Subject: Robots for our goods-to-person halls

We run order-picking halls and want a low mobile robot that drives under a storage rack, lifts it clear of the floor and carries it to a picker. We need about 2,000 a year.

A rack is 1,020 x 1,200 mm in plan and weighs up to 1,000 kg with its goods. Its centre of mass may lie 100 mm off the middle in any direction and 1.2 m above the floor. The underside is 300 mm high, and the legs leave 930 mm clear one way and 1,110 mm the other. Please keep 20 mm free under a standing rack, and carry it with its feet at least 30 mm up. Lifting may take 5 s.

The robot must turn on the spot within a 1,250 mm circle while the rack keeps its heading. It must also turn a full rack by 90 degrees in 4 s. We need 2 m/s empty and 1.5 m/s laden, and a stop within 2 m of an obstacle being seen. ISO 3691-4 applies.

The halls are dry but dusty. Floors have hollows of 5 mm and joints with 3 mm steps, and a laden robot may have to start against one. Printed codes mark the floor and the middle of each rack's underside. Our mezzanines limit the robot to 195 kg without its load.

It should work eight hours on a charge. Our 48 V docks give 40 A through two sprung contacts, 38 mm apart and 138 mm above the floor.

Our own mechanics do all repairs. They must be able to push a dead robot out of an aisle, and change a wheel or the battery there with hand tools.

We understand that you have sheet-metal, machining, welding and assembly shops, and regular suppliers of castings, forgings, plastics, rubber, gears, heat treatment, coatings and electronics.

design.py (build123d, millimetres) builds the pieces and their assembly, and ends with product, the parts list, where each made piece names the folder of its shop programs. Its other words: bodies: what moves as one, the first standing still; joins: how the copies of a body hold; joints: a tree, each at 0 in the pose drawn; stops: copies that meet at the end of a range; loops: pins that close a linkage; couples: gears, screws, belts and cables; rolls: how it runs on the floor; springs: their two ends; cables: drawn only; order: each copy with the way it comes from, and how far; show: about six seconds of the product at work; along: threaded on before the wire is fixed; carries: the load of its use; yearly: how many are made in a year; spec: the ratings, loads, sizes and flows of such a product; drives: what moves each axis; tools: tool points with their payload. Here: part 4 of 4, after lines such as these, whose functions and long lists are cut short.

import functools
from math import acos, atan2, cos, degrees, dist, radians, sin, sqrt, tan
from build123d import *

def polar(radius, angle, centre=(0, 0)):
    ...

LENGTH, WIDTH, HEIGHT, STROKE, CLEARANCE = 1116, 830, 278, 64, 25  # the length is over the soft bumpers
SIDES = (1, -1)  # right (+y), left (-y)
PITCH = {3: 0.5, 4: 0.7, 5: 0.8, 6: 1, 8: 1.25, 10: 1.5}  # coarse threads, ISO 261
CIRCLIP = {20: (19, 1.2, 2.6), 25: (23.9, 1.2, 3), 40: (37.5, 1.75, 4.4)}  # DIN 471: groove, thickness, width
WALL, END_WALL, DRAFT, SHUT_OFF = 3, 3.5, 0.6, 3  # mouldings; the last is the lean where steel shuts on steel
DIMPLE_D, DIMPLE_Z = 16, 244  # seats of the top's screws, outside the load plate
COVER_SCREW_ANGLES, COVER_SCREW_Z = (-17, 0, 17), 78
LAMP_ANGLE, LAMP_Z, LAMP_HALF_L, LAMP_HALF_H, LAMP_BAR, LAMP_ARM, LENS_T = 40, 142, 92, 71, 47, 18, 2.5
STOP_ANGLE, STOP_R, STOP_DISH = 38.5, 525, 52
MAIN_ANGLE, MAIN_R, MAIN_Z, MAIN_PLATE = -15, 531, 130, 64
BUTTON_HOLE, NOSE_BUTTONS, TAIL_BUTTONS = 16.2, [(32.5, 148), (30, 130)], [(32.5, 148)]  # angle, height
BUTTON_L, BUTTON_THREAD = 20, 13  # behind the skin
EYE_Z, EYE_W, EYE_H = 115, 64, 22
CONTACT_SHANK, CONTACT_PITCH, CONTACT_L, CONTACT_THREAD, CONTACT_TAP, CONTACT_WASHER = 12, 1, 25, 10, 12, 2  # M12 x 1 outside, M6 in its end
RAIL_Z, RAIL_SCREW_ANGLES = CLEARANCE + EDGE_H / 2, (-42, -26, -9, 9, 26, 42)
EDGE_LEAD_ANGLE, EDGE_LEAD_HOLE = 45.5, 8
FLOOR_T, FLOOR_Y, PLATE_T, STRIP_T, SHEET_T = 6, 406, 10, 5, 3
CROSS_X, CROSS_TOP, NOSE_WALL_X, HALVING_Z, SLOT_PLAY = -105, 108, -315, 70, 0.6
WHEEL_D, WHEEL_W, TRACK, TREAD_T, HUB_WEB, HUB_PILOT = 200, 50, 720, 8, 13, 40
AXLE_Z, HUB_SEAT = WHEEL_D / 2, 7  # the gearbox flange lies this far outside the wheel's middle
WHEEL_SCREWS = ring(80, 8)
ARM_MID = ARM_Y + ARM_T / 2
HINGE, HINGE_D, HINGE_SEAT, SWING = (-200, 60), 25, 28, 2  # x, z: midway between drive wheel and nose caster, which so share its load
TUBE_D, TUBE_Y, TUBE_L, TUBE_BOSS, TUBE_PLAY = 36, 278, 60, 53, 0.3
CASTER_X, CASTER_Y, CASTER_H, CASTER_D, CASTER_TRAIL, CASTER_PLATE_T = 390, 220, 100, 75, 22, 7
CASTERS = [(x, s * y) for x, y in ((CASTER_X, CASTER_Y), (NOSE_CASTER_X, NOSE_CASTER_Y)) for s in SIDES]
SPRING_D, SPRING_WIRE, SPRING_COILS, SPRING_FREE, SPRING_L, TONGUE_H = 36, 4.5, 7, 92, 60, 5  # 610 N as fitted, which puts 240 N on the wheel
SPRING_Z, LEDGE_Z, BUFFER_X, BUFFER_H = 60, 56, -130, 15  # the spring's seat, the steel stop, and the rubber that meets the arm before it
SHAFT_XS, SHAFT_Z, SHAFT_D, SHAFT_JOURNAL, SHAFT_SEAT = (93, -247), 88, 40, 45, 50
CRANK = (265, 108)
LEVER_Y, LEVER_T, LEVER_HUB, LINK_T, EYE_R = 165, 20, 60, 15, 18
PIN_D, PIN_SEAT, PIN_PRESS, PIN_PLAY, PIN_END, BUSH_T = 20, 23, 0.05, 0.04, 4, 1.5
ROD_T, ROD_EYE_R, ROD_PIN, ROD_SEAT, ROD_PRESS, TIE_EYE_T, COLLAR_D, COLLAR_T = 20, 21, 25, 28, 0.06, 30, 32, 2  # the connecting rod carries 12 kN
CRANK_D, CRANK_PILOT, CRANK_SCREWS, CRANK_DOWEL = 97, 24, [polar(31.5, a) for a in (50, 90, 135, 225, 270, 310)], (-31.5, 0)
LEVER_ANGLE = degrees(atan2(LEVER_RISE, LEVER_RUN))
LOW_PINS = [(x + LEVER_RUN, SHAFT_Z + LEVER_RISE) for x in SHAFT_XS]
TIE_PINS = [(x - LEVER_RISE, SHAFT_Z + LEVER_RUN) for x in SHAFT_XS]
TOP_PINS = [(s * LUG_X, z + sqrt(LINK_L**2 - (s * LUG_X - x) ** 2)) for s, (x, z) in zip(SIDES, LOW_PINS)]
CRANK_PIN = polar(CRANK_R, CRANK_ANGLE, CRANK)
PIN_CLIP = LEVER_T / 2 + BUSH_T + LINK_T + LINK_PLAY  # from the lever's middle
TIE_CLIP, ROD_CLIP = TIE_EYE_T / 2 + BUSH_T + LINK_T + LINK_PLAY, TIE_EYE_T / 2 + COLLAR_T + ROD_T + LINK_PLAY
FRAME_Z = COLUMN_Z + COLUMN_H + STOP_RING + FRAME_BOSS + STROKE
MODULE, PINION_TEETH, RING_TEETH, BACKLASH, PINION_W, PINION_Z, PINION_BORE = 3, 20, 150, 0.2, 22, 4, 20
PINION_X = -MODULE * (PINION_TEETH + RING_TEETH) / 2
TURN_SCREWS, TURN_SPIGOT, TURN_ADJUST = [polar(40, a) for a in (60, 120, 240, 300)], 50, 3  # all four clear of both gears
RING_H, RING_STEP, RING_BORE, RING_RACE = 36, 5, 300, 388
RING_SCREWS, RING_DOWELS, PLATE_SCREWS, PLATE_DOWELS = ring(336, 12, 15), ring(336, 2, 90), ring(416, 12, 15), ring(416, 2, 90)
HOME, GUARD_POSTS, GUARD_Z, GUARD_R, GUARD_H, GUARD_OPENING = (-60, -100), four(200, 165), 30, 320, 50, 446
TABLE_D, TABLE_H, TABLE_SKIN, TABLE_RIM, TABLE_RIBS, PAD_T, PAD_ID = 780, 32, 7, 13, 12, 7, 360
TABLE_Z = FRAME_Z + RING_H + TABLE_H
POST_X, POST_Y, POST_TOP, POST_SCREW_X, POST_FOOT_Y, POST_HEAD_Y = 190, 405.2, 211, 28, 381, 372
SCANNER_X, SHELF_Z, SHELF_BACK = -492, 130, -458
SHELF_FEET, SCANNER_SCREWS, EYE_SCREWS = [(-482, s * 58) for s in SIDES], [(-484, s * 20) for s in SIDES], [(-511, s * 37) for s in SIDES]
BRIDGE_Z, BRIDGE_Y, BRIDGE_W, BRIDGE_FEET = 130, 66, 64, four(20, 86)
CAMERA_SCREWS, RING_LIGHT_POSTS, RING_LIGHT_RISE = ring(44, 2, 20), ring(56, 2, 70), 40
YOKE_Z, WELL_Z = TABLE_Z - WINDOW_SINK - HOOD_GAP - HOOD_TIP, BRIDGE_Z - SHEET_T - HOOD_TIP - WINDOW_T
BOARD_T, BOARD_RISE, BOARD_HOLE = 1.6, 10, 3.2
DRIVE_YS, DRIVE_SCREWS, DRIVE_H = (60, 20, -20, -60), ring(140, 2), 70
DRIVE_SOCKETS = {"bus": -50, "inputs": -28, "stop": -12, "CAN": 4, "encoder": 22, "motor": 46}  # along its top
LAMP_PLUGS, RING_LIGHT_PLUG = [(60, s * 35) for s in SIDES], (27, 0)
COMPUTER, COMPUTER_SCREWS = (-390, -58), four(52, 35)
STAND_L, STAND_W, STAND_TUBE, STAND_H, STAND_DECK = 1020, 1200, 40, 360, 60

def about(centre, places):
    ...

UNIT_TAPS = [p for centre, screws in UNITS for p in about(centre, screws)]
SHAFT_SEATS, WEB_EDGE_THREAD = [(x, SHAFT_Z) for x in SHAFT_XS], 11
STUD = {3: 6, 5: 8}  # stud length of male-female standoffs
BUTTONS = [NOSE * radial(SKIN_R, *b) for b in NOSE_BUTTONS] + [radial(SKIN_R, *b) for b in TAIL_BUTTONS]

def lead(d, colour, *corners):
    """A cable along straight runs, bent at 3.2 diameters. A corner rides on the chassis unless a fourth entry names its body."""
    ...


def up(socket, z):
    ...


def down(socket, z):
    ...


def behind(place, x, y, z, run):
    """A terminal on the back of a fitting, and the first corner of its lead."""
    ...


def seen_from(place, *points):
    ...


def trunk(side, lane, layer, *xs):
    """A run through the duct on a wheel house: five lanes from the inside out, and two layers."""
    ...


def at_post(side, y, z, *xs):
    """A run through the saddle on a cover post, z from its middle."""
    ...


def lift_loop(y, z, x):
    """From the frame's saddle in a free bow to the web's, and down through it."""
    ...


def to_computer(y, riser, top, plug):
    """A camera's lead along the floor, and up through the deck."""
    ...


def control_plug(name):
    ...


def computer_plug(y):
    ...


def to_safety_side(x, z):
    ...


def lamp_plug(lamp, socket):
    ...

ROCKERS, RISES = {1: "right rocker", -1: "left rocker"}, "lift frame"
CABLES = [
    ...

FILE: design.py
    lead(4, "blue", (-15, 0, YOKE_Z + 18, RISES), (-66, 0, YOKE_Z + 18, RISES), (-80, -60, YOKE_Z + 18, RISES), (-80, -70, 232, RISES), (-54, -86, 232, RISES), (-47, -94, 232, RISES), *lift_loop(6, 232, 5),
         (40, -80, 70), (-50, -80, 62), (-62, -30, 62), *to_computer(-4, -358, 222, 33)),  # code cameras
    lead(4, "blue", (-15, 4, 110), (-66, 4, 110), *to_computer(4, -372, 230, 22)),
    *[lead(2, "grey", (15, 0, z + s * 18, body), (*RING_LIGHT_PLUG, z + s * 18, body), (*RING_LIGHT_PLUG, z + s * RING_LIGHT_RISE, body))
      for s, z, body in zip(SIDES, (YOKE_Z, BRIDGE_Z - SHEET_T), (RISES, "chassis"))],  # ring lights
    lead(3, "blue", (-505, -44, EYE_Z), (-505, -78, EYE_Z), (-480, -78, 172), (COMPUTER[0] - 46, -78, 172)),  # obstacle camera
    lead(3, "black", (-353, -201.4, 172), (-353, COMPUTER[1] - 50, 172)),  # antennas
    lead(3, "black", (-353, 201.4, 172), (-353, 176, 172), (-353, 150, 234), (-342, 100, 234), (-342, -56, 234), *down(computer_plug(-24), 234)),
    lead(4, "blue", *up(control_plug("computer"), 222), (-382, -40, 222), *down(computer_plug(-8), 222)),
    lead(3, "grey", (-410, 146, 176), (-410, 130, 176), (-410, 128, 202), *down(control_plug("speaker"), 202)),
    lead(3, "grey", *behind(BUTTONS[0], 0, 0, -BUTTON_L, 20), (-416, -255, 218), (-404, -225, 218), *down(control_plug("lift button"), 218)),
    lead(3, "yellow", *seen_from(BUTTONS[1], (0, 7, 3 - BUTTON_L), (0, 56, -BUTTON_L)), *to_safety_side(-22, 186)),  # reset button
    lead(3, "grey", *behind(BUTTONS[2], 0, 0, -BUTTON_L, 30), (372, 260, 148)),  # power button
    lead(4, "white", *up(control_plug("right lamps"), 212), (-372, 240, 212), (-345, 335, 212), *lamp_plug(3, 0)[::-1]),  # lamps
    lead(4, "white", *up(control_plug("left lamps"), 224), (-390, -240, 224), (-330, -310, 206), *lamp_plug(2, 0)[::-1]),
    *[lead(4, "white", *lamp_plug(nose, 1), *at_post(s, 386, 0, -260, -168), *trunk(s, 4, 0, -112, 112), *at_post(s, 386, 0, 168, 260), *lamp_plug(tail, 0)[::-1]) for s, nose, tail in ((1, 3, 0), (-1, 2, 1))],
]


def made(folder, material, finish, **more):
    return {"folder": folder, "material": material, "finish": finish, **more}


def bought(name, material, finish, grams, *threads, **more):
    return {"bought": name, "material": material, "finish": finish, "grams": grams, **({"threads": list(threads)} if threads else {}), **more}


def tapped(d, z0, z1, places=((0, 0),), pitch=None):
    return [{"male": False, "d": d, "pitch": pitch or PITCH[d], "from": [x, y, z0], "to": [x, y, z1]} for x, y in places]


def threaded(d, z0, z1, pitch=None):
    return {"male": True, "d": d, "pitch": pitch or PITCH[d], "from": [0, 0, z0], "to": [0, 0, z1]}


def standoff(d, length, grams):
    return bought(f"male-female hexagon standoff M{d} x {length} + {STUD[d]}, brass", "brass", "nickel", grams, threaded(d, 0, -STUD[d]), *tapped(d, length, length - STUD[d] - 1))


def bush(name, grams):
    return bought(name, "mild steel strip with sintered bronze and PTFE lining", "tin-plated steel", grams)


def circlip(size, grams):
    groove, thick, _ = CIRCLIP[size]
    return bought(f"shaft circlip DIN 471 {size} x {thick}, groove {groove} x {thick + 0.1:.3g}", "spring steel", "blackened steel", grams, flexible=True)


def named(piece, *numbers):
    return [f"{piece}-{k}" for k in numbers]


def run(piece, last, first=1):
    return named(piece, *range(first, last + 1))


def batch(piece, k, size):
    """The k-th lot of so many copies."""
    return run(piece, k * size, (k - 1) * size + 1)


def put(copies, way=None, travel=None):
    return {"put": [copies] if isinstance(copies, str) else copies, **({"from": list(way), "travel": travel} if way else {})}


def group(name, *steps):
    return {"group": name, "steps": list(steps)}


def outward(angle, sign=1):
    return *polar(sign, angle), 0


def across(side):
    return 0, side, 0


ABOVE, BELOW = (0, 0, 1), (0, 0, -1)
HANDS = list(enumerate(zip(SIDES, ("right", "left")), 1))
WALLS, BEARERS = ["Cross wall-1", "Nose wall-1", "Tie wall-1"], run("Inner bearer", 2) + run("Outer bearer", 2)
STEEL, ALLOY, CASTING, FRAME_PAINT, BLACK = "structural steel S355", "alloy steel 42CrMo4", "aluminium A356", "dark grey paint", "#141518 plastic"
WHEEL_UNIT = "wheel drive: 48 V 1000 W servo motor with 24 V 2.5 Nm brake and 4096-line encoder, 15:1 planetary gearbox with wheel bearings"
LIFT_UNIT = "48 V 750 W servo motor with brake and encoder, 250:1 planetary gearbox, 450 Nm, output flange on taper roller bearings for 20 kN radial and 900 Nm of tilt"
TURN_UNIT = "48 V 400 W servo motor with brake and encoder, 25:1 right-angle gearbox"
SLEWING_RING = "four-point ball slewing bearing, bore 300, sealed, outer gear module 3 x 150 teeth"
CASTER = "twin-wheel swivel castor 75 mm, polyurethane, 400 kg"
STOP_BUTTON = "emergency stop button 22 mm, 40 mm low head, twist release, 2 NC"
PUSH_BUTTON = "short lit push button M16 with plug, 24 V 3 A"
MAIN_SWITCH = "rotary main switch, three poles, run - off - release, 22 mm bush, front plate 64 x 64, 60 V 6 A"
CONTACT_EDGE = "hollow rubber safety contact edge 42 x 20 with switching strip and clip foot, 940 long"
# Cap screws from M5 are class 10.9, and every machine screw, stud and nut but the terminal screws has a locking patch; the sizes leave both out
SCREWS = {
    "ISO4762 M3x6": ("Camera screw", "Light screw", "Board screw", "Computer screw"),
    "ISO4762 M3x8": ("Sensor screw",),
    "ISO4762 M4x8": ("Drive screw",),
    "ISO4762 M4x12": ("Busbar screw",),
    "ISO4762 M5x8": ("Bracket screw", "Unit screw", "Saddle screw"),
    "ISO4762 M5x10": ("Heat plate screw", "Post screw"),
    "ISO4762 M5x12": ("Deck screw", "Keeper screw", "Yoke screw"),
    "ISO4762 M5x25": ("Wheel screw",),
    "ISO4762 M6x12": ("Battery screw", "Stay screw", "Terminal screw"),
    "ISO4762 M6x16": ("Column screw",),
    "ISO4762 M6x20": ("Gearbox screw", "Turn screw"),
    "ISO4762 M8x16": ("Caster screw",),
    "ISO4762 M8x25": ("Crank screw", "Guide screw"),
    "ISO4762 M8x35": ("Ring screw",),
    "ISO4762 M10x40": ("Plate screw",),
    "ISO7380 M5x8": ("Rail screw", "House screw"),
    "ISO7380 M5x10": ("Cover screw", "Guard screw", "Top screw"),
    "ISO7380 M5x12": ("Flank screw",),
    "TAPPING 2.9x9.5": ("Lamp screw",),
    "TAPPING 3.5x13": ("Fascia screw",),
    "ISO4026 M6x10": ("Lug screw",),
    "ISO4032 M6": ("Antenna nut",),
    "ISO4035 M12x1": ("Switch nut", "Contact nut"),
    "ISO7089 M6": ("Terminal washer",),
    "ISO2338 4x10": ("Bridge dowel",),
    "ISO2338 6x16": ("Ring dowel",),
    "ISO2338 8x20": ("Crank dowel",),
}
BRIGHT_SCREWS = ("Cover screw", "Flank screw")


def bushed(link, k, side):
    """A link with its two bushes, which go in from that side."""
    return group(link, put(link), put(batch("Link bush", k, 2), across(side), 25))


def side_linkage(k, s, hand):
    """Two bell cranks with their pins, links and tie rod, built aside, lowered inside the hinge bearers and slid onto the shafts."""
    return [
        bushed(f"Lift link-{k}", k, s), bushed(f"Lift link-{k + 2}", k + 2, -s), bushed(f"Tie rod-{k}", k + 4, s),
        group(f"{hand} nose lever", put(f"Bell crank-{k + 2}"), put(f"Link pin-{k + 2}", across(s), 30), put(f"Tie pin-{k + 1}", across(-s), 40),
              put(f"@Lift link-{k + 2}", across(s), 30), put(f"Pin circlip-{k + 2}", across(s), 10)),
        group(f"{hand} linkage", put(f"Bell crank-{k}"), put(f"Link pin-{k}", across(-s), 30), put("Drive pin-1" if s > 0 else "Tie pin-1", across(1), 60), put(f"@Lift link-{k}", across(-s), 30), put(f"@Tie rod-{k}", across(-s), 30),
              put(f"@{hand} nose lever", across(s), 45), put(named("Pin circlip", k, k + 8, k + 10), across(-s), 10)),
        {"put": [f"@{hand} linkage"], "path": [[0, 68 * s, 0], [0, 0, 200]]}, put(named("Shaft circlip", k, k + 2), across(s), 10),
    ]


def rocker_steps(k, s, hand):
    """A rocker is welded, bored and bushed aside, pressed down onto its spring between the bearers, and pinned from outside."""
    return [
        group(f"{hand} rocker", put(f"Drive arm-{k}"), put(f"Rocker tube-{k}", across(s), 40), put(f"Caster shelf-{k}", across(-s), 30),
              put(f"Hinge bush-{2 * k - 1}", across(s), 35), put(f"Hinge bush-{2 * k}", across(-s), 35)),
        put(f"Wheel spring-{k}", ABOVE, 120), put(f"@{hand} rocker", ABOVE, 170), put(f"Hinge pin-{k}", across(s), 100), put(f"Keeper plate-{k}", (1, 0, 0), 20), put(batch("Keeper screw", k, 2), across(s), 20),
    ]


def camera_steps(k, way):
    return [put(copies, way, 15) for copies in (f"Code camera-{k}", batch("Camera screw", k, 2), batch("Light standoff", k, 2), f"Ring light-{k}", batch("Light screw", k, 2), f"Lens hood-{k}")]


def end_cover_steps(k, s, cover, buttons):
    """An end cover gets its lamps and buttons aside, and then goes on over its bumper."""
    turn, out, back = 90 - 90 * s, (s, 0, 0), (-s, 0, 0)
    steps = [put(f"{cover}-1")]
    for n, angle in ((2 * k - 1, turn + LAMP_ANGLE), (2 * k, turn - LAMP_ANGLE)):
        steps += [put(f"Lamp lens-{n}", outward(angle), 30), put(f"Lamp board-{n}", outward(angle, -1), 50), put(batch("Lamp screw", n, 3), outward(angle, -1), 15)]
    stop = turn + STOP_ANGLE
    steps += [put([f"Stop button collar-{k}", f"Stop button head-{k}"], outward(stop), 35), put(f"Stop button nut-{k}", outward(stop, -1), 20), put(f"Stop button contacts-{k}", outward(stop, -1), 20)]
    for n, (angle, _) in buttons:
        steps += [put(f"Push button-{n}", outward(turn + angle), 35), put(f"Push button nut-{n}", outward(turn + angle, -1), 30)]
    if s > 0:
        steps += [put("Charge block-1", out, 40), put(run("Charge contact", 2), out, 50), *[put(run(piece, 2), back, 20) for piece in ("Contact washer", "Contact nut", "Cable lug", "Terminal washer", "Lock washer", "Terminal screw")]]
        steps += [put(run("Terminal boot", 2), back, 25), put("Main switch-1", outward(MAIN_ANGLE), 30), put("Main switch nut-1", outward(MAIN_ANGLE, -1), 20), put("Main switch contacts-1", outward(MAIN_ANGLE, -1), 20)]
    return [
        put(f"Bumper rail-{k}", out, 60), *[put(screw, outward(turn + a), 20) for screw, a in zip(batch("Rail screw", k, 6), RAIL_SCREW_ANGLES)],
        put(f"Grommet-{k}", outward(turn + EDGE_LEAD_ANGLE, -1), 10), put([f"Contact edge-{k}", f"Edge strip-{k}"], out, 30),
        group(cover, *steps), put(f"@{cover}", out, 360), *[put(screw, outward(turn + a), 15) for screw, a in zip(batch("Cover screw", k, 3), COVER_SCREW_ANGLES)],
    ]


ORDER = [
    # The main section is welded in a jig; then its shaft seats and hinge holes are finished in line, its floor is faced and tapped, and it is coated.
    put("Floor plate-1"), put(["Cross wall-1", "Nose wall-1"], ABOVE, 50), put(run("Web", 2), ABOVE, 140), put(["Tie wall-1", *BEARERS], ABOVE, 160),
    put(run("Rim", 2), ABOVE, 50), put("Tail beam-1", ABOVE, 100),
    put(run("Buffer", 2), ABOVE, 20), put("Cable duct-1", across(1), 570), put("Cable saddle-3", across(1), 20), put("Saddle screw-3", across(1), 15),
    put(run("Cross shaft", 2), across(1), 560), *[put(named("Shaft bush", k, k + 2), across(s), 90) for k, (s, _) in HANDS],
    # Lift
    put(["Lift gearmotor-1", "Lift flange-1"], across(1), 320), put(run("Gearbox screw", 24, 13), across(1), 30),
    *[{"put": [f"Caster cup-{k}"], "path": [[0, 0, 2], [-130, 140 * s, 0], [0, 0, 160]]} for k, (s, _) in HANDS], put(run("Caster cup", 4, 3), ABOVE, 140), put(run("House screw", 8), ABOVE, 15),
    put("Crank dowel-1", across(1), 20), put("Crank-1", across(1), 30), put(run("Crank screw", 6), across(1), 60),
    put(run("Shaft key", 4), (cos(radians(LEVER_ANGLE)), 0, sin(radians(LEVER_ANGLE))), 15),
    *[step for k, (s, hand) in HANDS for step in side_linkage(k, s, hand)],
    group("rod", put("Connecting rod-1"), put(run("Rod bush", 2), across(-1), 25)), put("@rod", across(1), 30), put(run("Rod circlip", 2), across(1), 10),
    *[step for k in range(1, 5) for step in (
        group(f"shaft {k}", put(f"Guide shaft-{k}"), put(f"Stop ring-{2 * k - 1}", ABOVE, 135)),
        group(f"guide {k}", put(f"Guide column-{k}"), put(f"Guide bush-{2 * k - 1}", ABOVE, 60), put(f"Guide bush-{2 * k}", ABOVE, 35), put(f"@shaft {k}", BELOW, 230), put(f"Stop ring-{2 * k}", ABOVE, 20)),
        put(f"@guide {k}", ABOVE, 180))],
    put(run("Column screw", 16), ABOVE, 25),
    # Rockers and wheels
    *[step for k, (s, hand) in HANDS for step in rocker_steps(k, s, hand)],
    *[put([f"Caster plate-{k}", f"Caster fork-{k}", *batch("Caster wheel", k, 2)], BELOW, 100) for k in range(1, 5)], put(run("Caster screw", 16), BELOW, 25),
    *[step for k, (s, hand) in HANDS for step in (
        put([f"Wheel gearmotor-{k}", f"Wheel flange-{k}"], across(s), 280), put(batch("Gearbox screw", k, 6), across(s), 30),
        group(f"{hand} wheel", put(f"Wheel hub-{k}"), put(f"Wheel tread-{k}", across(s), 60)),  # the tread is moulded onto the hub, not pushed on
        put(f"@{hand} wheel", across(s), 90), put(batch("Wheel screw", k, 8), across(s), 35))],
    put(run("Wheel house", 2), ABOVE, 190), put(run("House screw", 12, 9), ABOVE, 15), put(run("Flank duct", 2), ABOVE, 20),
    # Sensors and electrics
    put(run("Cable saddle", 2), ABOVE, 170), put(run("Saddle screw", 2), ABOVE, 15),
    group("lower camera", put("Camera bridge-1"), *camera_steps(2, BELOW)), group("upper camera", put("Camera yoke-1"), *camera_steps(1, ABOVE)),
    group("scanner", put("Scanner bracket-1"), put("Laser scanner-1", ABOVE, 20), put(run("Sensor screw", 2), BELOW, 15), put("Obstacle camera-1", BELOW, 20), put(run("Sensor screw", 4, 3), ABOVE, 15)),
    group("lift switches", put("Switch bracket-1"), put(run("Proximity switch", 2), across(-1), 40), put(named("Switch nut", 1, 3), across(1), 35), put(named("Switch nut", 2, 4), across(-1), 40)),
    put([*run("Contactor", 2), "Main fuse-1", "Converter-1", "Precharge resistor-1", "Brake chopper-1", "Backup unit-1"], ABOVE, 170), put(run("Unit screw", len(UNIT_TAPS)), ABOVE, 15),
    put([*run("Bridge dowel", 2), "Camera well-1"], ABOVE, 15), put("Well window-1", ABOVE, 15), put("@lower camera", ABOVE, 200), put("@scanner", ABOVE, 150), put("@lift switches", ABOVE, 170), put(run("Bracket screw", 8), ABOVE, 15),
    group("servo drives", put("Heat plate-1"), put(run("Servo drive", 4), ABOVE, 20), put(run("Drive screw", 8), ABOVE, 15)), put("@servo drives", ABOVE, 170), put(run("Heat plate screw", 4), ABOVE, 15),
    group("deck", put("Deck-1"), put(run("Board standoff", 8), ABOVE, 15), put(["Power board-1", "Control board-1"], ABOVE, 20), put(run("Board screw", 8), ABOVE, 15),
          put(["Computer-1", "Speaker-1", "Safety controller-1", *run("Antenna", 2), "Scanner fascia-1"], ABOVE, 30), put(run("Computer screw", 8), ABOVE, 15), put(run("Antenna nut", 2) + run("Fascia screw", 2), BELOW, 20)),
    put("@deck", ABOVE, 80), put(run("Cable saddle", 11, 9), ABOVE, 60), put([*run("Deck screw", 5), "Saddle screw-9"], ABOVE, 20), put("Battery-1", ABOVE, 120), put(run("Battery screw", 4), ABOVE, 20),
    # Lift frame and turntable
    group("frame", put("Lift frame-1"), put("@upper camera", BELOW, 130), put(run("Yoke screw", 4), BELOW, 20),
          put(["Turn gearmotor-1", "Turn shaft-1"], BELOW, 100), put(run("Turn screw", 4), ABOVE, 35), put("Pinion key-1", (1, 0, 0), 10), put("Pinion-1", ABOVE, 35), put("Pinion circlip-1", ABOVE, 10),
          put("Proximity switch-3", ABOVE, 40), put("Switch nut-5", ABOVE, 45), put("Switch nut-6", BELOW, 25), put("Cable saddle-4", BELOW, 20), put("Saddle screw-4", BELOW, 15), put(run("Guard standoff", 4), ABOVE, 15)),
    put("@frame", ABOVE, 100), put(run("Guide screw", 4), ABOVE, 40),
    *[put(named("Lug pin", k, k + 2), across(s), 250) for k, (s, _) in HANDS], *[{"put": batch("Lug screw", k, 2), "path": [[40 * s, 0, 0], [0, 0, 120]]} for k, s in enumerate(SIDES, 1)],
    put(named("Pin circlip", 5, 8), across(-1), 10), put(named("Pin circlip", 6, 7), across(1), 10),
    group("slewing ring", put(["Slewing inner ring-1", "Slewing gear ring-1"]), put(run("Ring dowel", 2), BELOW, 15), put(run("Ring dowel", 4, 3), ABOVE, 15)),
    put("@slewing ring", ABOVE, 50), put(run("Ring screw", 12), ABOVE, 50),  # the backlash is set now, in the turn gearmotor's slots
    *[step for k, s in enumerate((1, 1, -1, -1), 1) for step in (
        group(f"post {k}", put(f"Cover post-{k}"), put(f"Cable saddle-{k + 4}", across(-s), 20), put(f"Saddle screw-{k + 4}", across(-s), 15)), put(f"@post {k}", ABOVE, 200))],
    put(run("Stop stay", 2), ABOVE, 200), put(run("Post screw", 8) + run("Stay screw", 4) + run("Top standoff", 4), ABOVE, 15), *[put(batch("Peg grommet", k, 2), across(s), 15) for k, (s, _) in HANDS],
    put("Busbar-1", ABOVE, 120), put(run("Busbar screw", 4), ABOVE, 30),
    put("Gear guard-1", ABOVE, 80), put(run("Guard screw", 4), ABOVE, 15),
    put("Load plate-1", ABOVE, 40), put(run("Plate screw", 12), ABOVE, 60), put([*run("Plate pad", 4), "Camera window-1"], ABOVE, 10),
    # Covers; all their screws are driven from outside, and they come off with the load plate in place, raised or lowered
    *end_cover_steps(1, 1, "Tail cover", enumerate(TAIL_BUTTONS, 3)), *end_cover_steps(2, -1, "Nose cover", enumerate(NOSE_BUTTONS, 1)),
    *[step for k, (s, _) in HANDS for step in (put(f"Flank panel-{k}", across(s), 30), put(batch("Flank screw", k, 2), across(s), 20))],
    *[{"put": [top], "path": [[0, 0, 2], [560 * s, 0, 0]]} for top, s in zip(("Tail top-1", "Nose top-1"), SIDES)], put(run("Top screw", 4), ABOVE, 20), put("Rack stand-1", ABOVE, 320),
]

PIECES = {
    "Floor plate": made("floor_plate", STEEL, FRAME_PAINT),
    "Cross wall": made("cross_wall", STEEL, FRAME_PAINT),
    "Nose wall": made("nose_wall", STEEL, FRAME_PAINT),
    "Tie wall": made("tie_wall", STEEL, FRAME_PAINT),
    "Inner bearer": made("inner_bearer", STEEL, FRAME_PAINT),
    "Outer bearer": made("outer_bearer", STEEL, FRAME_PAINT),
    "Web": made("web", STEEL, FRAME_PAINT),
    "Tail beam": made("tail_beam", STEEL, FRAME_PAINT),
    "Rim": made("rim", STEEL, FRAME_PAINT),
    "Drive arm": made("drive_arm", STEEL, FRAME_PAINT),
    "Rocker tube": made("rocker_tube", STEEL, FRAME_PAINT),
    "Caster shelf": made("caster_shelf", STEEL, FRAME_PAINT),
    "Wheel spring": made("wheel_spring", "spring steel", "blackened steel"),
    "Hinge pin": made("hinge_pin", ALLOY, "bright steel"),
    "Keeper plate": made("keeper_plate", "mild steel S235", "zinc steel"),
    "Wheel hub": made("wheel_hub", CASTING, "aluminium"),
    "Wheel tread": made("wheel_tread", "TPU", "#9a3b1e plastic"),
    "Wheel house": made("wheel_house", "ABS", BLACK),
    "Caster cup": made("caster_cup", "ABS", BLACK),
    "Crank": made("crank", ALLOY, "blackened steel"),
    "Cross shaft": made("cross_shaft", ALLOY, "bright steel"),
    "Bell crank": made("bell_crank", ALLOY, "blackened steel"),
    "Link pin": made("link_pin", ALLOY, "bright steel"),
    "Tie pin": made("tie_pin", ALLOY, "bright steel"),
    "Lug pin": made("lug_pin", ALLOY, "bright steel"),
    "Drive pin": made("drive_pin", ALLOY, "bright steel"),
    "Lift link": made("lift_link", STEEL, "zinc steel"),
    "Tie rod": made("tie_rod", STEEL, "zinc steel"),
    "Connecting rod": made("connecting_rod", STEEL, "zinc steel"),
    "Guide column": made("guide_column", CASTING, "aluminium"),
    "Guide shaft": made("guide_shaft", ALLOY, "bright steel"),
    "Lift frame": made("lift_frame", "ductile iron", FRAME_PAINT),
    "Pinion": made("pinion", "case-hardening steel 16MnCr5", "bright steel"),
    "Load plate": made("load_plate", CASTING, "black paint"),
    "Plate pad": made("plate_pad", "rubber NBR", "black rubber"),
    "Gear guard": made("gear_guard", "ABS", BLACK),
    "Switch bracket": made("switch_bracket", "mild steel S235", "zinc steel"),
    "Camera bridge": made("camera_bridge", "aluminium 5052-H32", "anodised aluminium"),
    "Camera yoke": made("camera_yoke", "aluminium 5052-H32", "anodised aluminium"),
    "Camera well": made("camera_well", "ABS", BLACK),
    "Lens hood": made("lens_hood", "rubber EPDM", "black rubber"),
    "Scanner bracket": made("scanner_bracket", "mild steel S235", "zinc steel"),
    "Cover post": made("cover_post", STEEL, "zinc steel"),
    "Stop stay": made("stop_stay", STEEL, "zinc steel"),
    "Deck": made("deck", "aluminium 5052-H32", "aluminium"),
    "Heat plate": made("heat_plate", "aluminium 5052-H32", "aluminium"),
    "Control board": made("control_board", "FR4", "green plastic"),
    "Power board": made("power_board", "FR4", "green plastic"),
    "Lamp board": made("lamp_board", "FR4", "white plastic"),
    "Ring light": made("ring_light", "FR4", "white plastic"),
    "Scanner fascia": made("scanner_fascia", "PC-ABS", BLACK),
    "Bumper rail": made("bumper_rail", "aluminium 6063-T6", "anodised aluminium"),
    "Tail cover": made("tail_cover", "PC-ABS V0", BLACK),
    "Nose cover": made("nose_cover", "PC-ABS V0", BLACK),
    "Flank panel": made("flank_panel", "PC-ABS", "#bebcb4 plastic"),
    "Tail top": made("tail_top", "ABS", BLACK),
    "Nose top": made("nose_top", "ABS", BLACK),
    "Lamp lens": made("lamp_lens", "PC", "#2fb4ff plastic"),
    "Charge block": made("charge_block", "PA6-GF30 V0", BLACK),
    "Charge contact": made("charge_contact", "copper", "silver", threads=[threaded(CONTACT_SHANK, CONTACT_THREAD - CONTACT_L, -CONTACT_L, CONTACT_PITCH), *tapped(6, -CONTACT_L, CONTACT_TAP - CONTACT_L)]),
    "Wheel gearmotor": bought(WHEEL_UNIT, "steel", "black paint", 6200),
    "Wheel flange": bought(WHEEL_UNIT, "steel", "bright steel", 1100, *tapped(5, 0, -15, WHEEL_SCREWS)),
    "Lift gearmotor": bought(LIFT_UNIT, "steel", "black paint", 11200),
    "Lift flange": bought(LIFT_UNIT, "steel", "bright steel", 1000, *tapped(8, 0, -17, CRANK_SCREWS)),
    "Turn gearmotor": bought(TURN_UNIT, "steel", "black paint", 3700, *tapped(6, 0, -14, TURN_SCREWS)),
    "Turn shaft": bought(TURN_UNIT, "steel", "bright steel", 230),
    "Slewing inner ring": bought(SLEWING_RING, "steel", "blackened steel", 10500),
    "Slewing gear ring": bought(SLEWING_RING, "steel", "bright steel", 8500, *tapped(10, RING_H, RING_H - 24, PLATE_SCREWS)),
    "Caster plate": bought(CASTER, "steel", "zinc steel", 450),
    "Caster fork": bought(CASTER, "steel", "zinc steel", 550),
    "Caster wheel": bought(CASTER, "polyurethane on aluminium", "#9a3b1e plastic", 180),
    "Buffer": bought("rubber buffer 20 x 15 with M6 stud", "rubber", "black rubber", 12, threaded(6, 0, -FLOOR_T)),
    "Grommet": bought("rubber push-in grommet 8/3", "rubber EPDM", "black rubber", 0.5),
    "Stop ring": bought("rubber washer 24 x 32 x 5, 70 Shore A", "rubber NBR", "black rubber", 2),
    "Peg grommet": bought("rubber grommet 9/4.6 for a 5 mm wall", "rubber EPDM", "black rubber", 0.6),
    "Terminal boot": bought("rubber terminal boot, 20 mm inside", "rubber EPDM", "black rubber", 6),
    "Cable saddle": bought("screw-down wire saddle 18 x 40 with snap gate", "pa6", "white plastic", 4),
    "Cable duct": bought("self-adhesive trunking 60 x 20 with snap lid, 300 long", "PVC", "grey plastic", 95),
    "Flank duct": bought("self-adhesive trunking 40 x 20 with snap lid, 200 long", "PVC", "grey plastic", 48),
    "Cable lug": bought("tinned copper crimp ring terminal M6 for 6 mm2", "copper", "copper", 3),
    "Lock washer": bought("serrated conical lock washer 6.4 x 10 x 0.7, drawn pressed flat", "spring steel", "zinc steel", 0.3),
    "Contact washer": bought("small plain washer 13 x 20 x 2", "steel", "zinc steel", 2.8),
    "Hinge bush": bush("PTFE-lined flanged bush 25/28 x 21.5", 25),
    "Shaft bush": bush("PTFE-lined flanged bush 45/50 x 16", 59),
    "Link bush": bush("PTFE-lined flanged bush 20/23 x 16.5", 16),
    "Rod bush": bush("PTFE-lined plain bush 25/28 x 20", 19),
    "Guide bush": bush("PTFE-lined plain bush 25/28 x 25", 24),
    "Shaft circlip": circlip(SHAFT_D, 6),
    "Pin circlip": circlip(PIN_D, 1.3),
    "Rod circlip": circlip(ROD_PIN, 1.9),
    "Pinion circlip": circlip(PINION_BORE, 1.3),
    "Board standoff": standoff(3, BOARD_RISE, 2),
    "Light standoff": standoff(3, RING_LIGHT_RISE, 9),
    "Guard standoff": standoff(5, GUARD_Z, 14),
    "Top standoff": standoff(5, DIMPLE_Z - WALL - POST_TOP, 14),
    "Shaft key": bought("round-ended key 12 x 8 x 45 to DIN 6885", "steel C45", "bright steel", 32),
    "Pinion key": bought("round-ended key 6 x 6 x 20 to DIN 6885", "steel C45", "bright steel", 5),
    "Battery": bought("lithium-ion battery pack 50.4 V 39 Ah in a steel case, with protection board, main relay, fused and switched charge input, thermistors and CAN", "steel", "#2b4a78 paint", 14000),
    "Servo drive": bought("servo drive 48 V, 25 A, 50 A peak, CANopen, with 24 V logic supply, safe torque off, brake output and brake-release input", "aluminium", "black paint", 380, *tapped(4, DRIVE_H, DRIVE_H - 10, [(DRIVE_SOCKETS["bus"], 0)])),
    "Busbar": bought("covered DC link busbar for four servo drives, 125 A, with a 24 V pair", "plastic", "grey plastic", 160),
    "Precharge resistor": bought("aluminium-housed precharge resistor 22 ohm, 100 J", "aluminium", "anodised aluminium", 30),
    "Brake chopper": bought("braking chopper 62 V with its 1.3 ohm resistor, 3 kJ a stop", "aluminium", "aluminium", 250),
    "Backup unit": bought("DC backup module 24 V 3 A with 1 Ah NiMH store, charger and protection", "aluminium", "grey paint", 480),
    "Contactor": bought("sealed DC contactor 100 A with mirror contact and terminal boots, coil 24 V 4 W", "plastic", "black plastic", 200),
    "Main fuse": bought("bolt-down fuse 80 A 80 V in its covered holder, with terminal boots", "plastic", "black plastic", 90),
    "Converter": bought("DC-DC converter 48 V to 24 V, 150 W", "aluminium", "aluminium", 400),
    "Safety controller": bought("safety controller 24 V 4 W, with instant and delayed outputs, reset and feedback inputs and CAN", "plastic", "yellow plastic", 300),
    "Computer": bought("fanless navigation computer 24 V 15 W, with WLAN", "aluminium", "anodised aluminium", 550),
    "Speaker": bought("boxed sounder 24 V 2 W", "plastic", "black plastic", 60),

    "Antenna": bought("WLAN antenna 2.4 and 5 GHz with M6 stud", "plastic", "black plastic", 20, threaded(6, 0, -10)),
    "Laser scanner": bought("laser obstacle scanner 24 V 3 W, range 3 m, with field outputs and a data port", "plastic", "#26282c plastic", 180, *tapped(3, 0, 7, about((-SCANNER_X, 0), SCANNER_SCREWS))),
    "Obstacle camera": bought("infrared depth camera 5 V 2 W", "aluminium", "#3a3d44 plastic", 80, *tapped(3, 0, -7, [(0, y) for x, y in EYE_SCREWS])),
    "Code camera": bought("code-reading camera 24 V 3 W with lens and light output", "aluminium", "black paint", 70),
    "Camera window": bought("coated toughened glass disc 110 x 3", "glass", "clear", 71),
    "Well window": bought("coated toughened glass disc 70 x 3", "glass", "clear", 29),
    "Proximity switch": bought("inductive proximity switch M12 x 1, 4 mm on all metals (factor 1), 24 V", "brass", "nickel", 30, threaded(12, 0, -58, 1)),
    "Contact edge": bought(CONTACT_EDGE, "rubber EPDM", "#9c9d9a plastic", 560),
    "Edge strip": bought(CONTACT_EDGE, "rubber EPDM", "black rubber", 50),
    "Main switch": bought(MAIN_SWITCH, "pa6", "#2a2c30 plastic", 45, threaded(22, 0, -13, 1.5)),
    "Main switch nut": bought(MAIN_SWITCH, "pa6", "grey plastic", 3, *tapped(22, 0, 5, pitch=1.5)),
    "Main switch contacts": bought(MAIN_SWITCH, "pa6", "grey plastic", 35),
    "Stop button collar": bought(STOP_BUTTON, "pa6", "yellow plastic", 14, threaded(22, 0, -13, 1.5)),
    "Stop button head": bought(STOP_BUTTON, "pa6", "red plastic", 14),
    "Stop button nut": bought(STOP_BUTTON, "pa6", "grey plastic", 4, *tapped(22, 0, 6, pitch=1.5)),
    "Stop button contacts": bought(STOP_BUTTON, "pa6", "grey plastic", 28),
    "Push button": bought(PUSH_BUTTON, "stainless steel 304", "stainless steel", 16, threaded(16, 0, -BUTTON_THREAD, 1)),
    "Push button nut": bought(PUSH_BUTTON, "brass", "nickel", 2.4, *tapped(16, 0, 3, pitch=1)),
    "Rack stand": bought("welded steel rack stand 1020 x 1200 x 360", "steel", "black paint", 28000, prop=True),
    **{piece: {"bought": size, **({"finish": "zinc steel"} if piece in BRIGHT_SCREWS else {})} for size, pieces in SCREWS.items() for piece in pieces},
}


def pivot(name, on, point, y=0, **more):
    """A hinge along y; its body has the same name."""
    return {"name": name, "type": "hinge", "on": on, "moves": name, "at": [point[0], y, point[1]], "axis": [0, 1, 0], **more}


def upright(name, kind, on, moves, point, **more):
    return {"name": name, "type": kind, "on": on, "moves": moves, "at": list(point), "axis": [0, 0, 1], **more}


def closes(a, b, point, y):
    return {"between": [a, b], "at": [point[0], y, point[1]], "axis": [0, 1, 0]}


INBOARD, OUTBOARD = (LEVER_Y - s * (PIN_CLIP - LINK_T / 2) for s in SIDES)
TIE_Y, ROD_Y = LEVER_Y - TIE_CLIP + LINK_T / 2, LEVER_Y + ROD_CLIP - ROD_T / 2
LINKS = [(f"{hand} {end} link", f"{end} shaft", low, top, s * y) for end, low, top, y in zip(("tail", "nose"), LOW_PINS, TOP_PINS, (INBOARD, OUTBOARD)) for _, (s, hand) in HANDS]

product = {
    "name": "Rack-lifting warehouse robot, 1000 kg",
    "yearly": 2000,
    "pieces": PIECES,
    "bodies": {
        "chassis": ["Floor plate-1"],
        **{ROCKERS[s]: [*[f"{piece}-{k}" for piece in ("Drive arm", "Rocker tube", "Caster shelf", "Wheel gearmotor")], *batch("Hinge bush", k, 2),
                        f"Caster plate-{k + 2}", *batch("Caster screw", k + 2, 4), *batch("Gearbox screw", k, 6)] for k, (s, _) in HANDS},
        **{f"{hand} wheel": [f"Wheel flange-{k}", f"Wheel hub-{k}", f"Wheel tread-{k}", *batch("Wheel screw", k, 8)] for k, (_, hand) in HANDS},
        **{f"caster {k}": [f"Caster fork-{k}"] for k in range(1, 5)},
        **{f"caster wheel {k}": [f"Caster wheel-{k}"] for k in range(1, 9)},
        "crank": ["Lift flange-1", "Crank-1", "Crank dowel-1", *run("Crank screw", 6), "Rod circlip-1"],
        "connecting rod": ["Connecting rod-1", *run("Rod bush", 2)],
        "tail shaft": ["Cross shaft-1", *run("Shaft key", 2), *run("Bell crank", 2), *run("Shaft circlip", 2), "Drive pin-1", "Tie pin-1", *run("Link pin", 2), *named("Pin circlip", 1, 2, 9, 10), "Rod circlip-2"],
        "nose shaft": ["Cross shaft-2", *run("Shaft key", 4, 3), *run("Bell crank", 4, 3), *run("Shaft circlip", 4, 3), *run("Tie pin", 3, 2), *run("Link pin", 4, 3), *named("Pin circlip", 3, 4, 11, 12)],
        **{f"{hand} tie rod": [f"Tie rod-{k}", *batch("Link bush", k + 4, 2)] for k, (_, hand) in HANDS},
        **{link[0]: [f"Lift link-{k}", *batch("Link bush", k, 2)] for k, link in enumerate(LINKS, 1)},
        RISES: ["Lift frame-1", *run("Guide shaft", 4), *run("Guide screw", 4), *run("Stop ring", 8), *run("Lug pin", 4), *run("Lug screw", 4), *run("Pin circlip", 8, 5), "Turn gearmotor-1", *run("Turn screw", 4),
                "Slewing inner ring-1", *run("Ring dowel", 2), *run("Ring screw", 12), *run("Guard standoff", 4), "Gear guard-1", *run("Guard screw", 4), "Proximity switch-3", *run("Switch nut", 6, 5), "Cable saddle-4", "Saddle screw-4",
                "Camera yoke-1", *run("Yoke screw", 4), "Code camera-1", *run("Camera screw", 2), *run("Light standoff", 2), "Ring light-1", *run("Light screw", 2), "Lens hood-1"],
        "pinion": ["Turn shaft-1", "Pinion key-1", "Pinion-1", "Pinion circlip-1"],
        "table": ["Slewing gear ring-1", *run("Ring dowel", 4, 3), "Load plate-1", *run("Plate screw", 12), *run("Plate pad", 4), "Camera window-1"],
        "rack": ["Rack stand-1"],
    },
    "joins": [
        *[[piece, "Floor plate-1", "weld"] for piece in (*WALLS, *BEARERS, *run("Web", 2), *run("Rim", 2))],  # MAG fillets, stitched on the long seams
        *[[web, piece, "weld"] for web in run("Web", 2) for piece in (*WALLS, "Tail beam-1")], ["Tie wall-1", "Tail beam-1", "weld"],
        *[[piece, "Nose wall-1", "weld"] for piece in BEARERS], *[[piece, "Cross wall-1", "weld"] for piece in run("Inner bearer", 2)],
        *[[f"Drive arm-{k}", f"{piece}-{k}", "weld"] for k in (1, 2) for piece in ("Rocker tube", "Caster shelf")],
        # Wrapped bushes are sold oversize for an H7 seat; they are drawn as they sit
        *[[piece, f"Rocker tube-{k}", "press"] for k in (1, 2) for piece in batch("Hinge bush", k, 2)],
        *[[piece, f"Web-{k}", "press"] for k in (1, 2) for piece in named("Shaft bush", k, k + 2)],
        *[[piece, f"Guide column-{k}", "press"] for k in range(1, 5) for piece in batch("Guide bush", k, 2)],
        *[[piece, link, "press"] for k, link in enumerate((*run("Lift link", 4), *run("Tie rod", 2)), 1) for piece in batch("Link bush", k, 2)],
        *[[piece, "Connecting rod-1", "press"] for piece in run("Rod bush", 2)],
        *[[pin, seat, "press"] for pin, seat in zip(run("Link pin", 4) + run("Tie pin", 3), run("Bell crank", 4) + run("Bell crank", 4, 2))],
        ["Drive pin-1", "Bell crank-1", "press"],
        *[[dowel, seat, "press"] for dowel, seat in zip(run("Ring dowel", 4) + run("Bridge dowel", 2), (*2 * ["Slewing inner ring-1"], *2 * ["Slewing gear ring-1"], *2 * ["Floor plate-1"]))],
        *[[f"Wheel tread-{k}", f"Wheel hub-{k}", "overmould"] for k in (1, 2)],
        *[[f"Contact edge-{k}", f"Bumper rail-{k}", "snap"] for k in (1, 2)],
        *[[piece, f"Guide shaft-{k}", "press"] for k in range(1, 5) for piece in batch("Stop ring", k, 2)],
        *[[f"Grommet-{k}", f"Rim-{k}", "press"] for k in (1, 2)],
        *[[f"Peg grommet-{k}", f"Cover post-{k}", "press"] for k in range(1, 5)],
        *[[f"Terminal boot-{k}", f"Contact nut-{k}", "press"] for k in (1, 2)], ["Cable duct-1", "Floor plate-1", "glue"],
        *[[piece, "Load plate-1", "glue"] for piece in (*run("Plate pad", 4), "Camera window-1")], ["Camera well-1", "Floor plate-1", "glue"], ["Well window-1", "Camera well-1", "glue"],
        *[[f"Lens hood-{k}", f"Code camera-{k}", "press"] for k in (1, 2)], *[[f"Flank duct-{k}", f"Wheel house-{k}", "glue"] for k in (1, 2)],
        *[[lens, cover, "glue"] for k, cover in enumerate(("Tail cover-1", "Nose cover-1"), 1) for lens in batch("Lamp lens", k, 2)],
    ],
    "joints": [
        # The floor sets each rocker. A drive wheel carries 630 N with the robot empty and 2170 N under the rated load.
        *[pivot(ROCKERS[s], "chassis", HINGE, s * (TUBE_Y + TUBE_L / 2), range=[-SWING, SWING]) for s in SIDES],
        *[pivot(f"{hand} wheel", ROCKERS[s], (0, AXLE_Z), s * TRACK / 2) for _, (s, hand) in HANDS],
        upright("lift", "slide", "chassis", RISES, (0, 0, FRAME_Z), range=[-STROKE, 0]),
        upright("turntable", "hinge", RISES, "table", (0, 0, FRAME_Z + RING_H / 2)),
        upright("pinion", "hinge", RISES, "pinion", (PINION_X, 0, FRAME_Z)),
        *[pivot(f"{end} shaft", "chassis", seat) for end, seat in zip(("tail", "nose"), SHAFT_SEATS)],
        pivot("crank", "chassis", CRANK, LEVER_Y), pivot("connecting rod", "crank", CRANK_PIN, ROD_Y),
        *[pivot(f"{hand} tie rod", "tail shaft", TIE_PINS[0], s * TIE_Y) for _, (s, hand) in HANDS],
        *[pivot(name, shaft, low, y) for name, shaft, low, _, y in LINKS],
        *[upright(f"caster {k}", "hinge", on, f"caster {k}", (x, y, 88)) for k, ((x, y), on) in enumerate(zip(CASTERS, ("chassis", "chassis", *ROCKERS.values())), 1)],
        *[pivot(f"caster wheel {2 * k + n}", f"caster {k}", (x + CASTER_TRAIL, CASTER_D / 2), y + 18 * s) for k, (x, y) in enumerate(CASTERS, 1) for n, s in enumerate(SIDES, -1)],
        upright("rack", "slide", "table", "rack", (0, 0, TABLE_Z + PAD_T), range=[0, STAND_H], loose=True),  # no guide: the rack only rests on the pads
    ],
    "loops": [
        closes("connecting rod", "tail shaft", TIE_PINS[0], ROD_Y),
        *[closes(f"{hand} tie rod", "nose shaft", TIE_PINS[1], s * TIE_Y) for _, (s, hand) in HANDS],
        *[closes(name, RISES, top, y) for name, _, _, top, y in LINKS],
    ],
    "stops": [
        {"joint": "lift", "at": -STROKE, "between": ["Stop ring-2", "Guide column-1"]},
        {"joint": "lift", "at": 0, "between": ["Stop ring-1", "Guide column-1"]},
        *[{"joint": ROCKERS[s], "at": SWING, "between": [f"Drive arm-{k}", "Cross wall-1"]} for k, (s, _) in HANDS],
        *[{"joint": ROCKERS[s], "at": -SWING, "between": [f"Caster shelf-{k}", "Nose wall-1"]} for k, (s, _) in HANDS],
    ],
    "springs": [{"copy": f"Wheel spring-{k}", "from": ["chassis", [NOSE_WALL_X, s * ARM_MID, SPRING_Z]], "to": [ROCKERS[s], [NOSE_WALL_X, s * ARM_MID, SPRING_Z + SPRING_L]]} for k, (s, _) in HANDS],
    "couples": [{"follows": "pinion", "drive": "turntable", "ratio": -RING_TEETH / PINION_TEETH, "between": ["Pinion-1", "Slewing gear ring-1"]}],
    "rolls": {"along": [-1, 0, 0], "wheels": [*[[f"{hand} wheel", f"Wheel tread-{k}"] for k, (_, hand) in HANDS], *[[f"caster wheel {k}", f"Caster wheel-{k}"] for k in range(1, 9)]]},
    "drives": [
        *[{"joint": f"{hand} wheel", "by": [f"Wheel gearmotor-{k}", f"Wheel flange-{k}"], "rated": 45, "peak": 70, "speed": 1146, "brake": True} for k, (_, hand) in HANDS],  # 3.2 Nm x 15, less losses; 2 m/s
        {"joint": "lift", "by": ["Lift gearmotor-1", "Lift flange-1"], "rated": 12000, "peak": 18000, "speed": 20, "brake": True},  # it turns the crank: 450 Nm over at most 32.2 mm of lift a radian, less friction; stated in N at the slide
        {"joint": "turntable", "by": ["Turn gearmotor-1", "Turn shaft-1"], "rated": 200, "peak": 400, "speed": 96, "brake": True},  # 1.27 Nm x 187.5, less losses
    ],
    "tools": [{"on": "Load plate-1", "at": [0, 0, TABLE_Z + PAD_T], "payload_kg": 1000}],
    "carries": [{"on": run("Plate pad", 4), "newtons": 9810}],
    "cables": CABLES,
    "order": ORDER,
    "show": [
        {"light": True, "seconds": 0.3},
        {"move": {"roll": 600}, "seconds": 1.5},
        {"move": {"turntable": 90}, "seconds": 1.5},
        {"move": {"lift": STAND_H - STAND_DECK - HEIGHT - STROKE}, "seconds": 1.8},
        {"move": {"lift": -STROKE, "rack": STAND_H - STAND_DECK - HEIGHT}, "seconds": 1.3},
        {"move": {"lift": STAND_H - STAND_DECK - HEIGHT - STROKE, "rack": 0}, "seconds": 1.3},
        {"move": {"lift": 0}, "seconds": 1.8},
    ],
    "spec": {"grams": 195000, "volts": 48, "run_hours": 8},  # the robot without its load
}
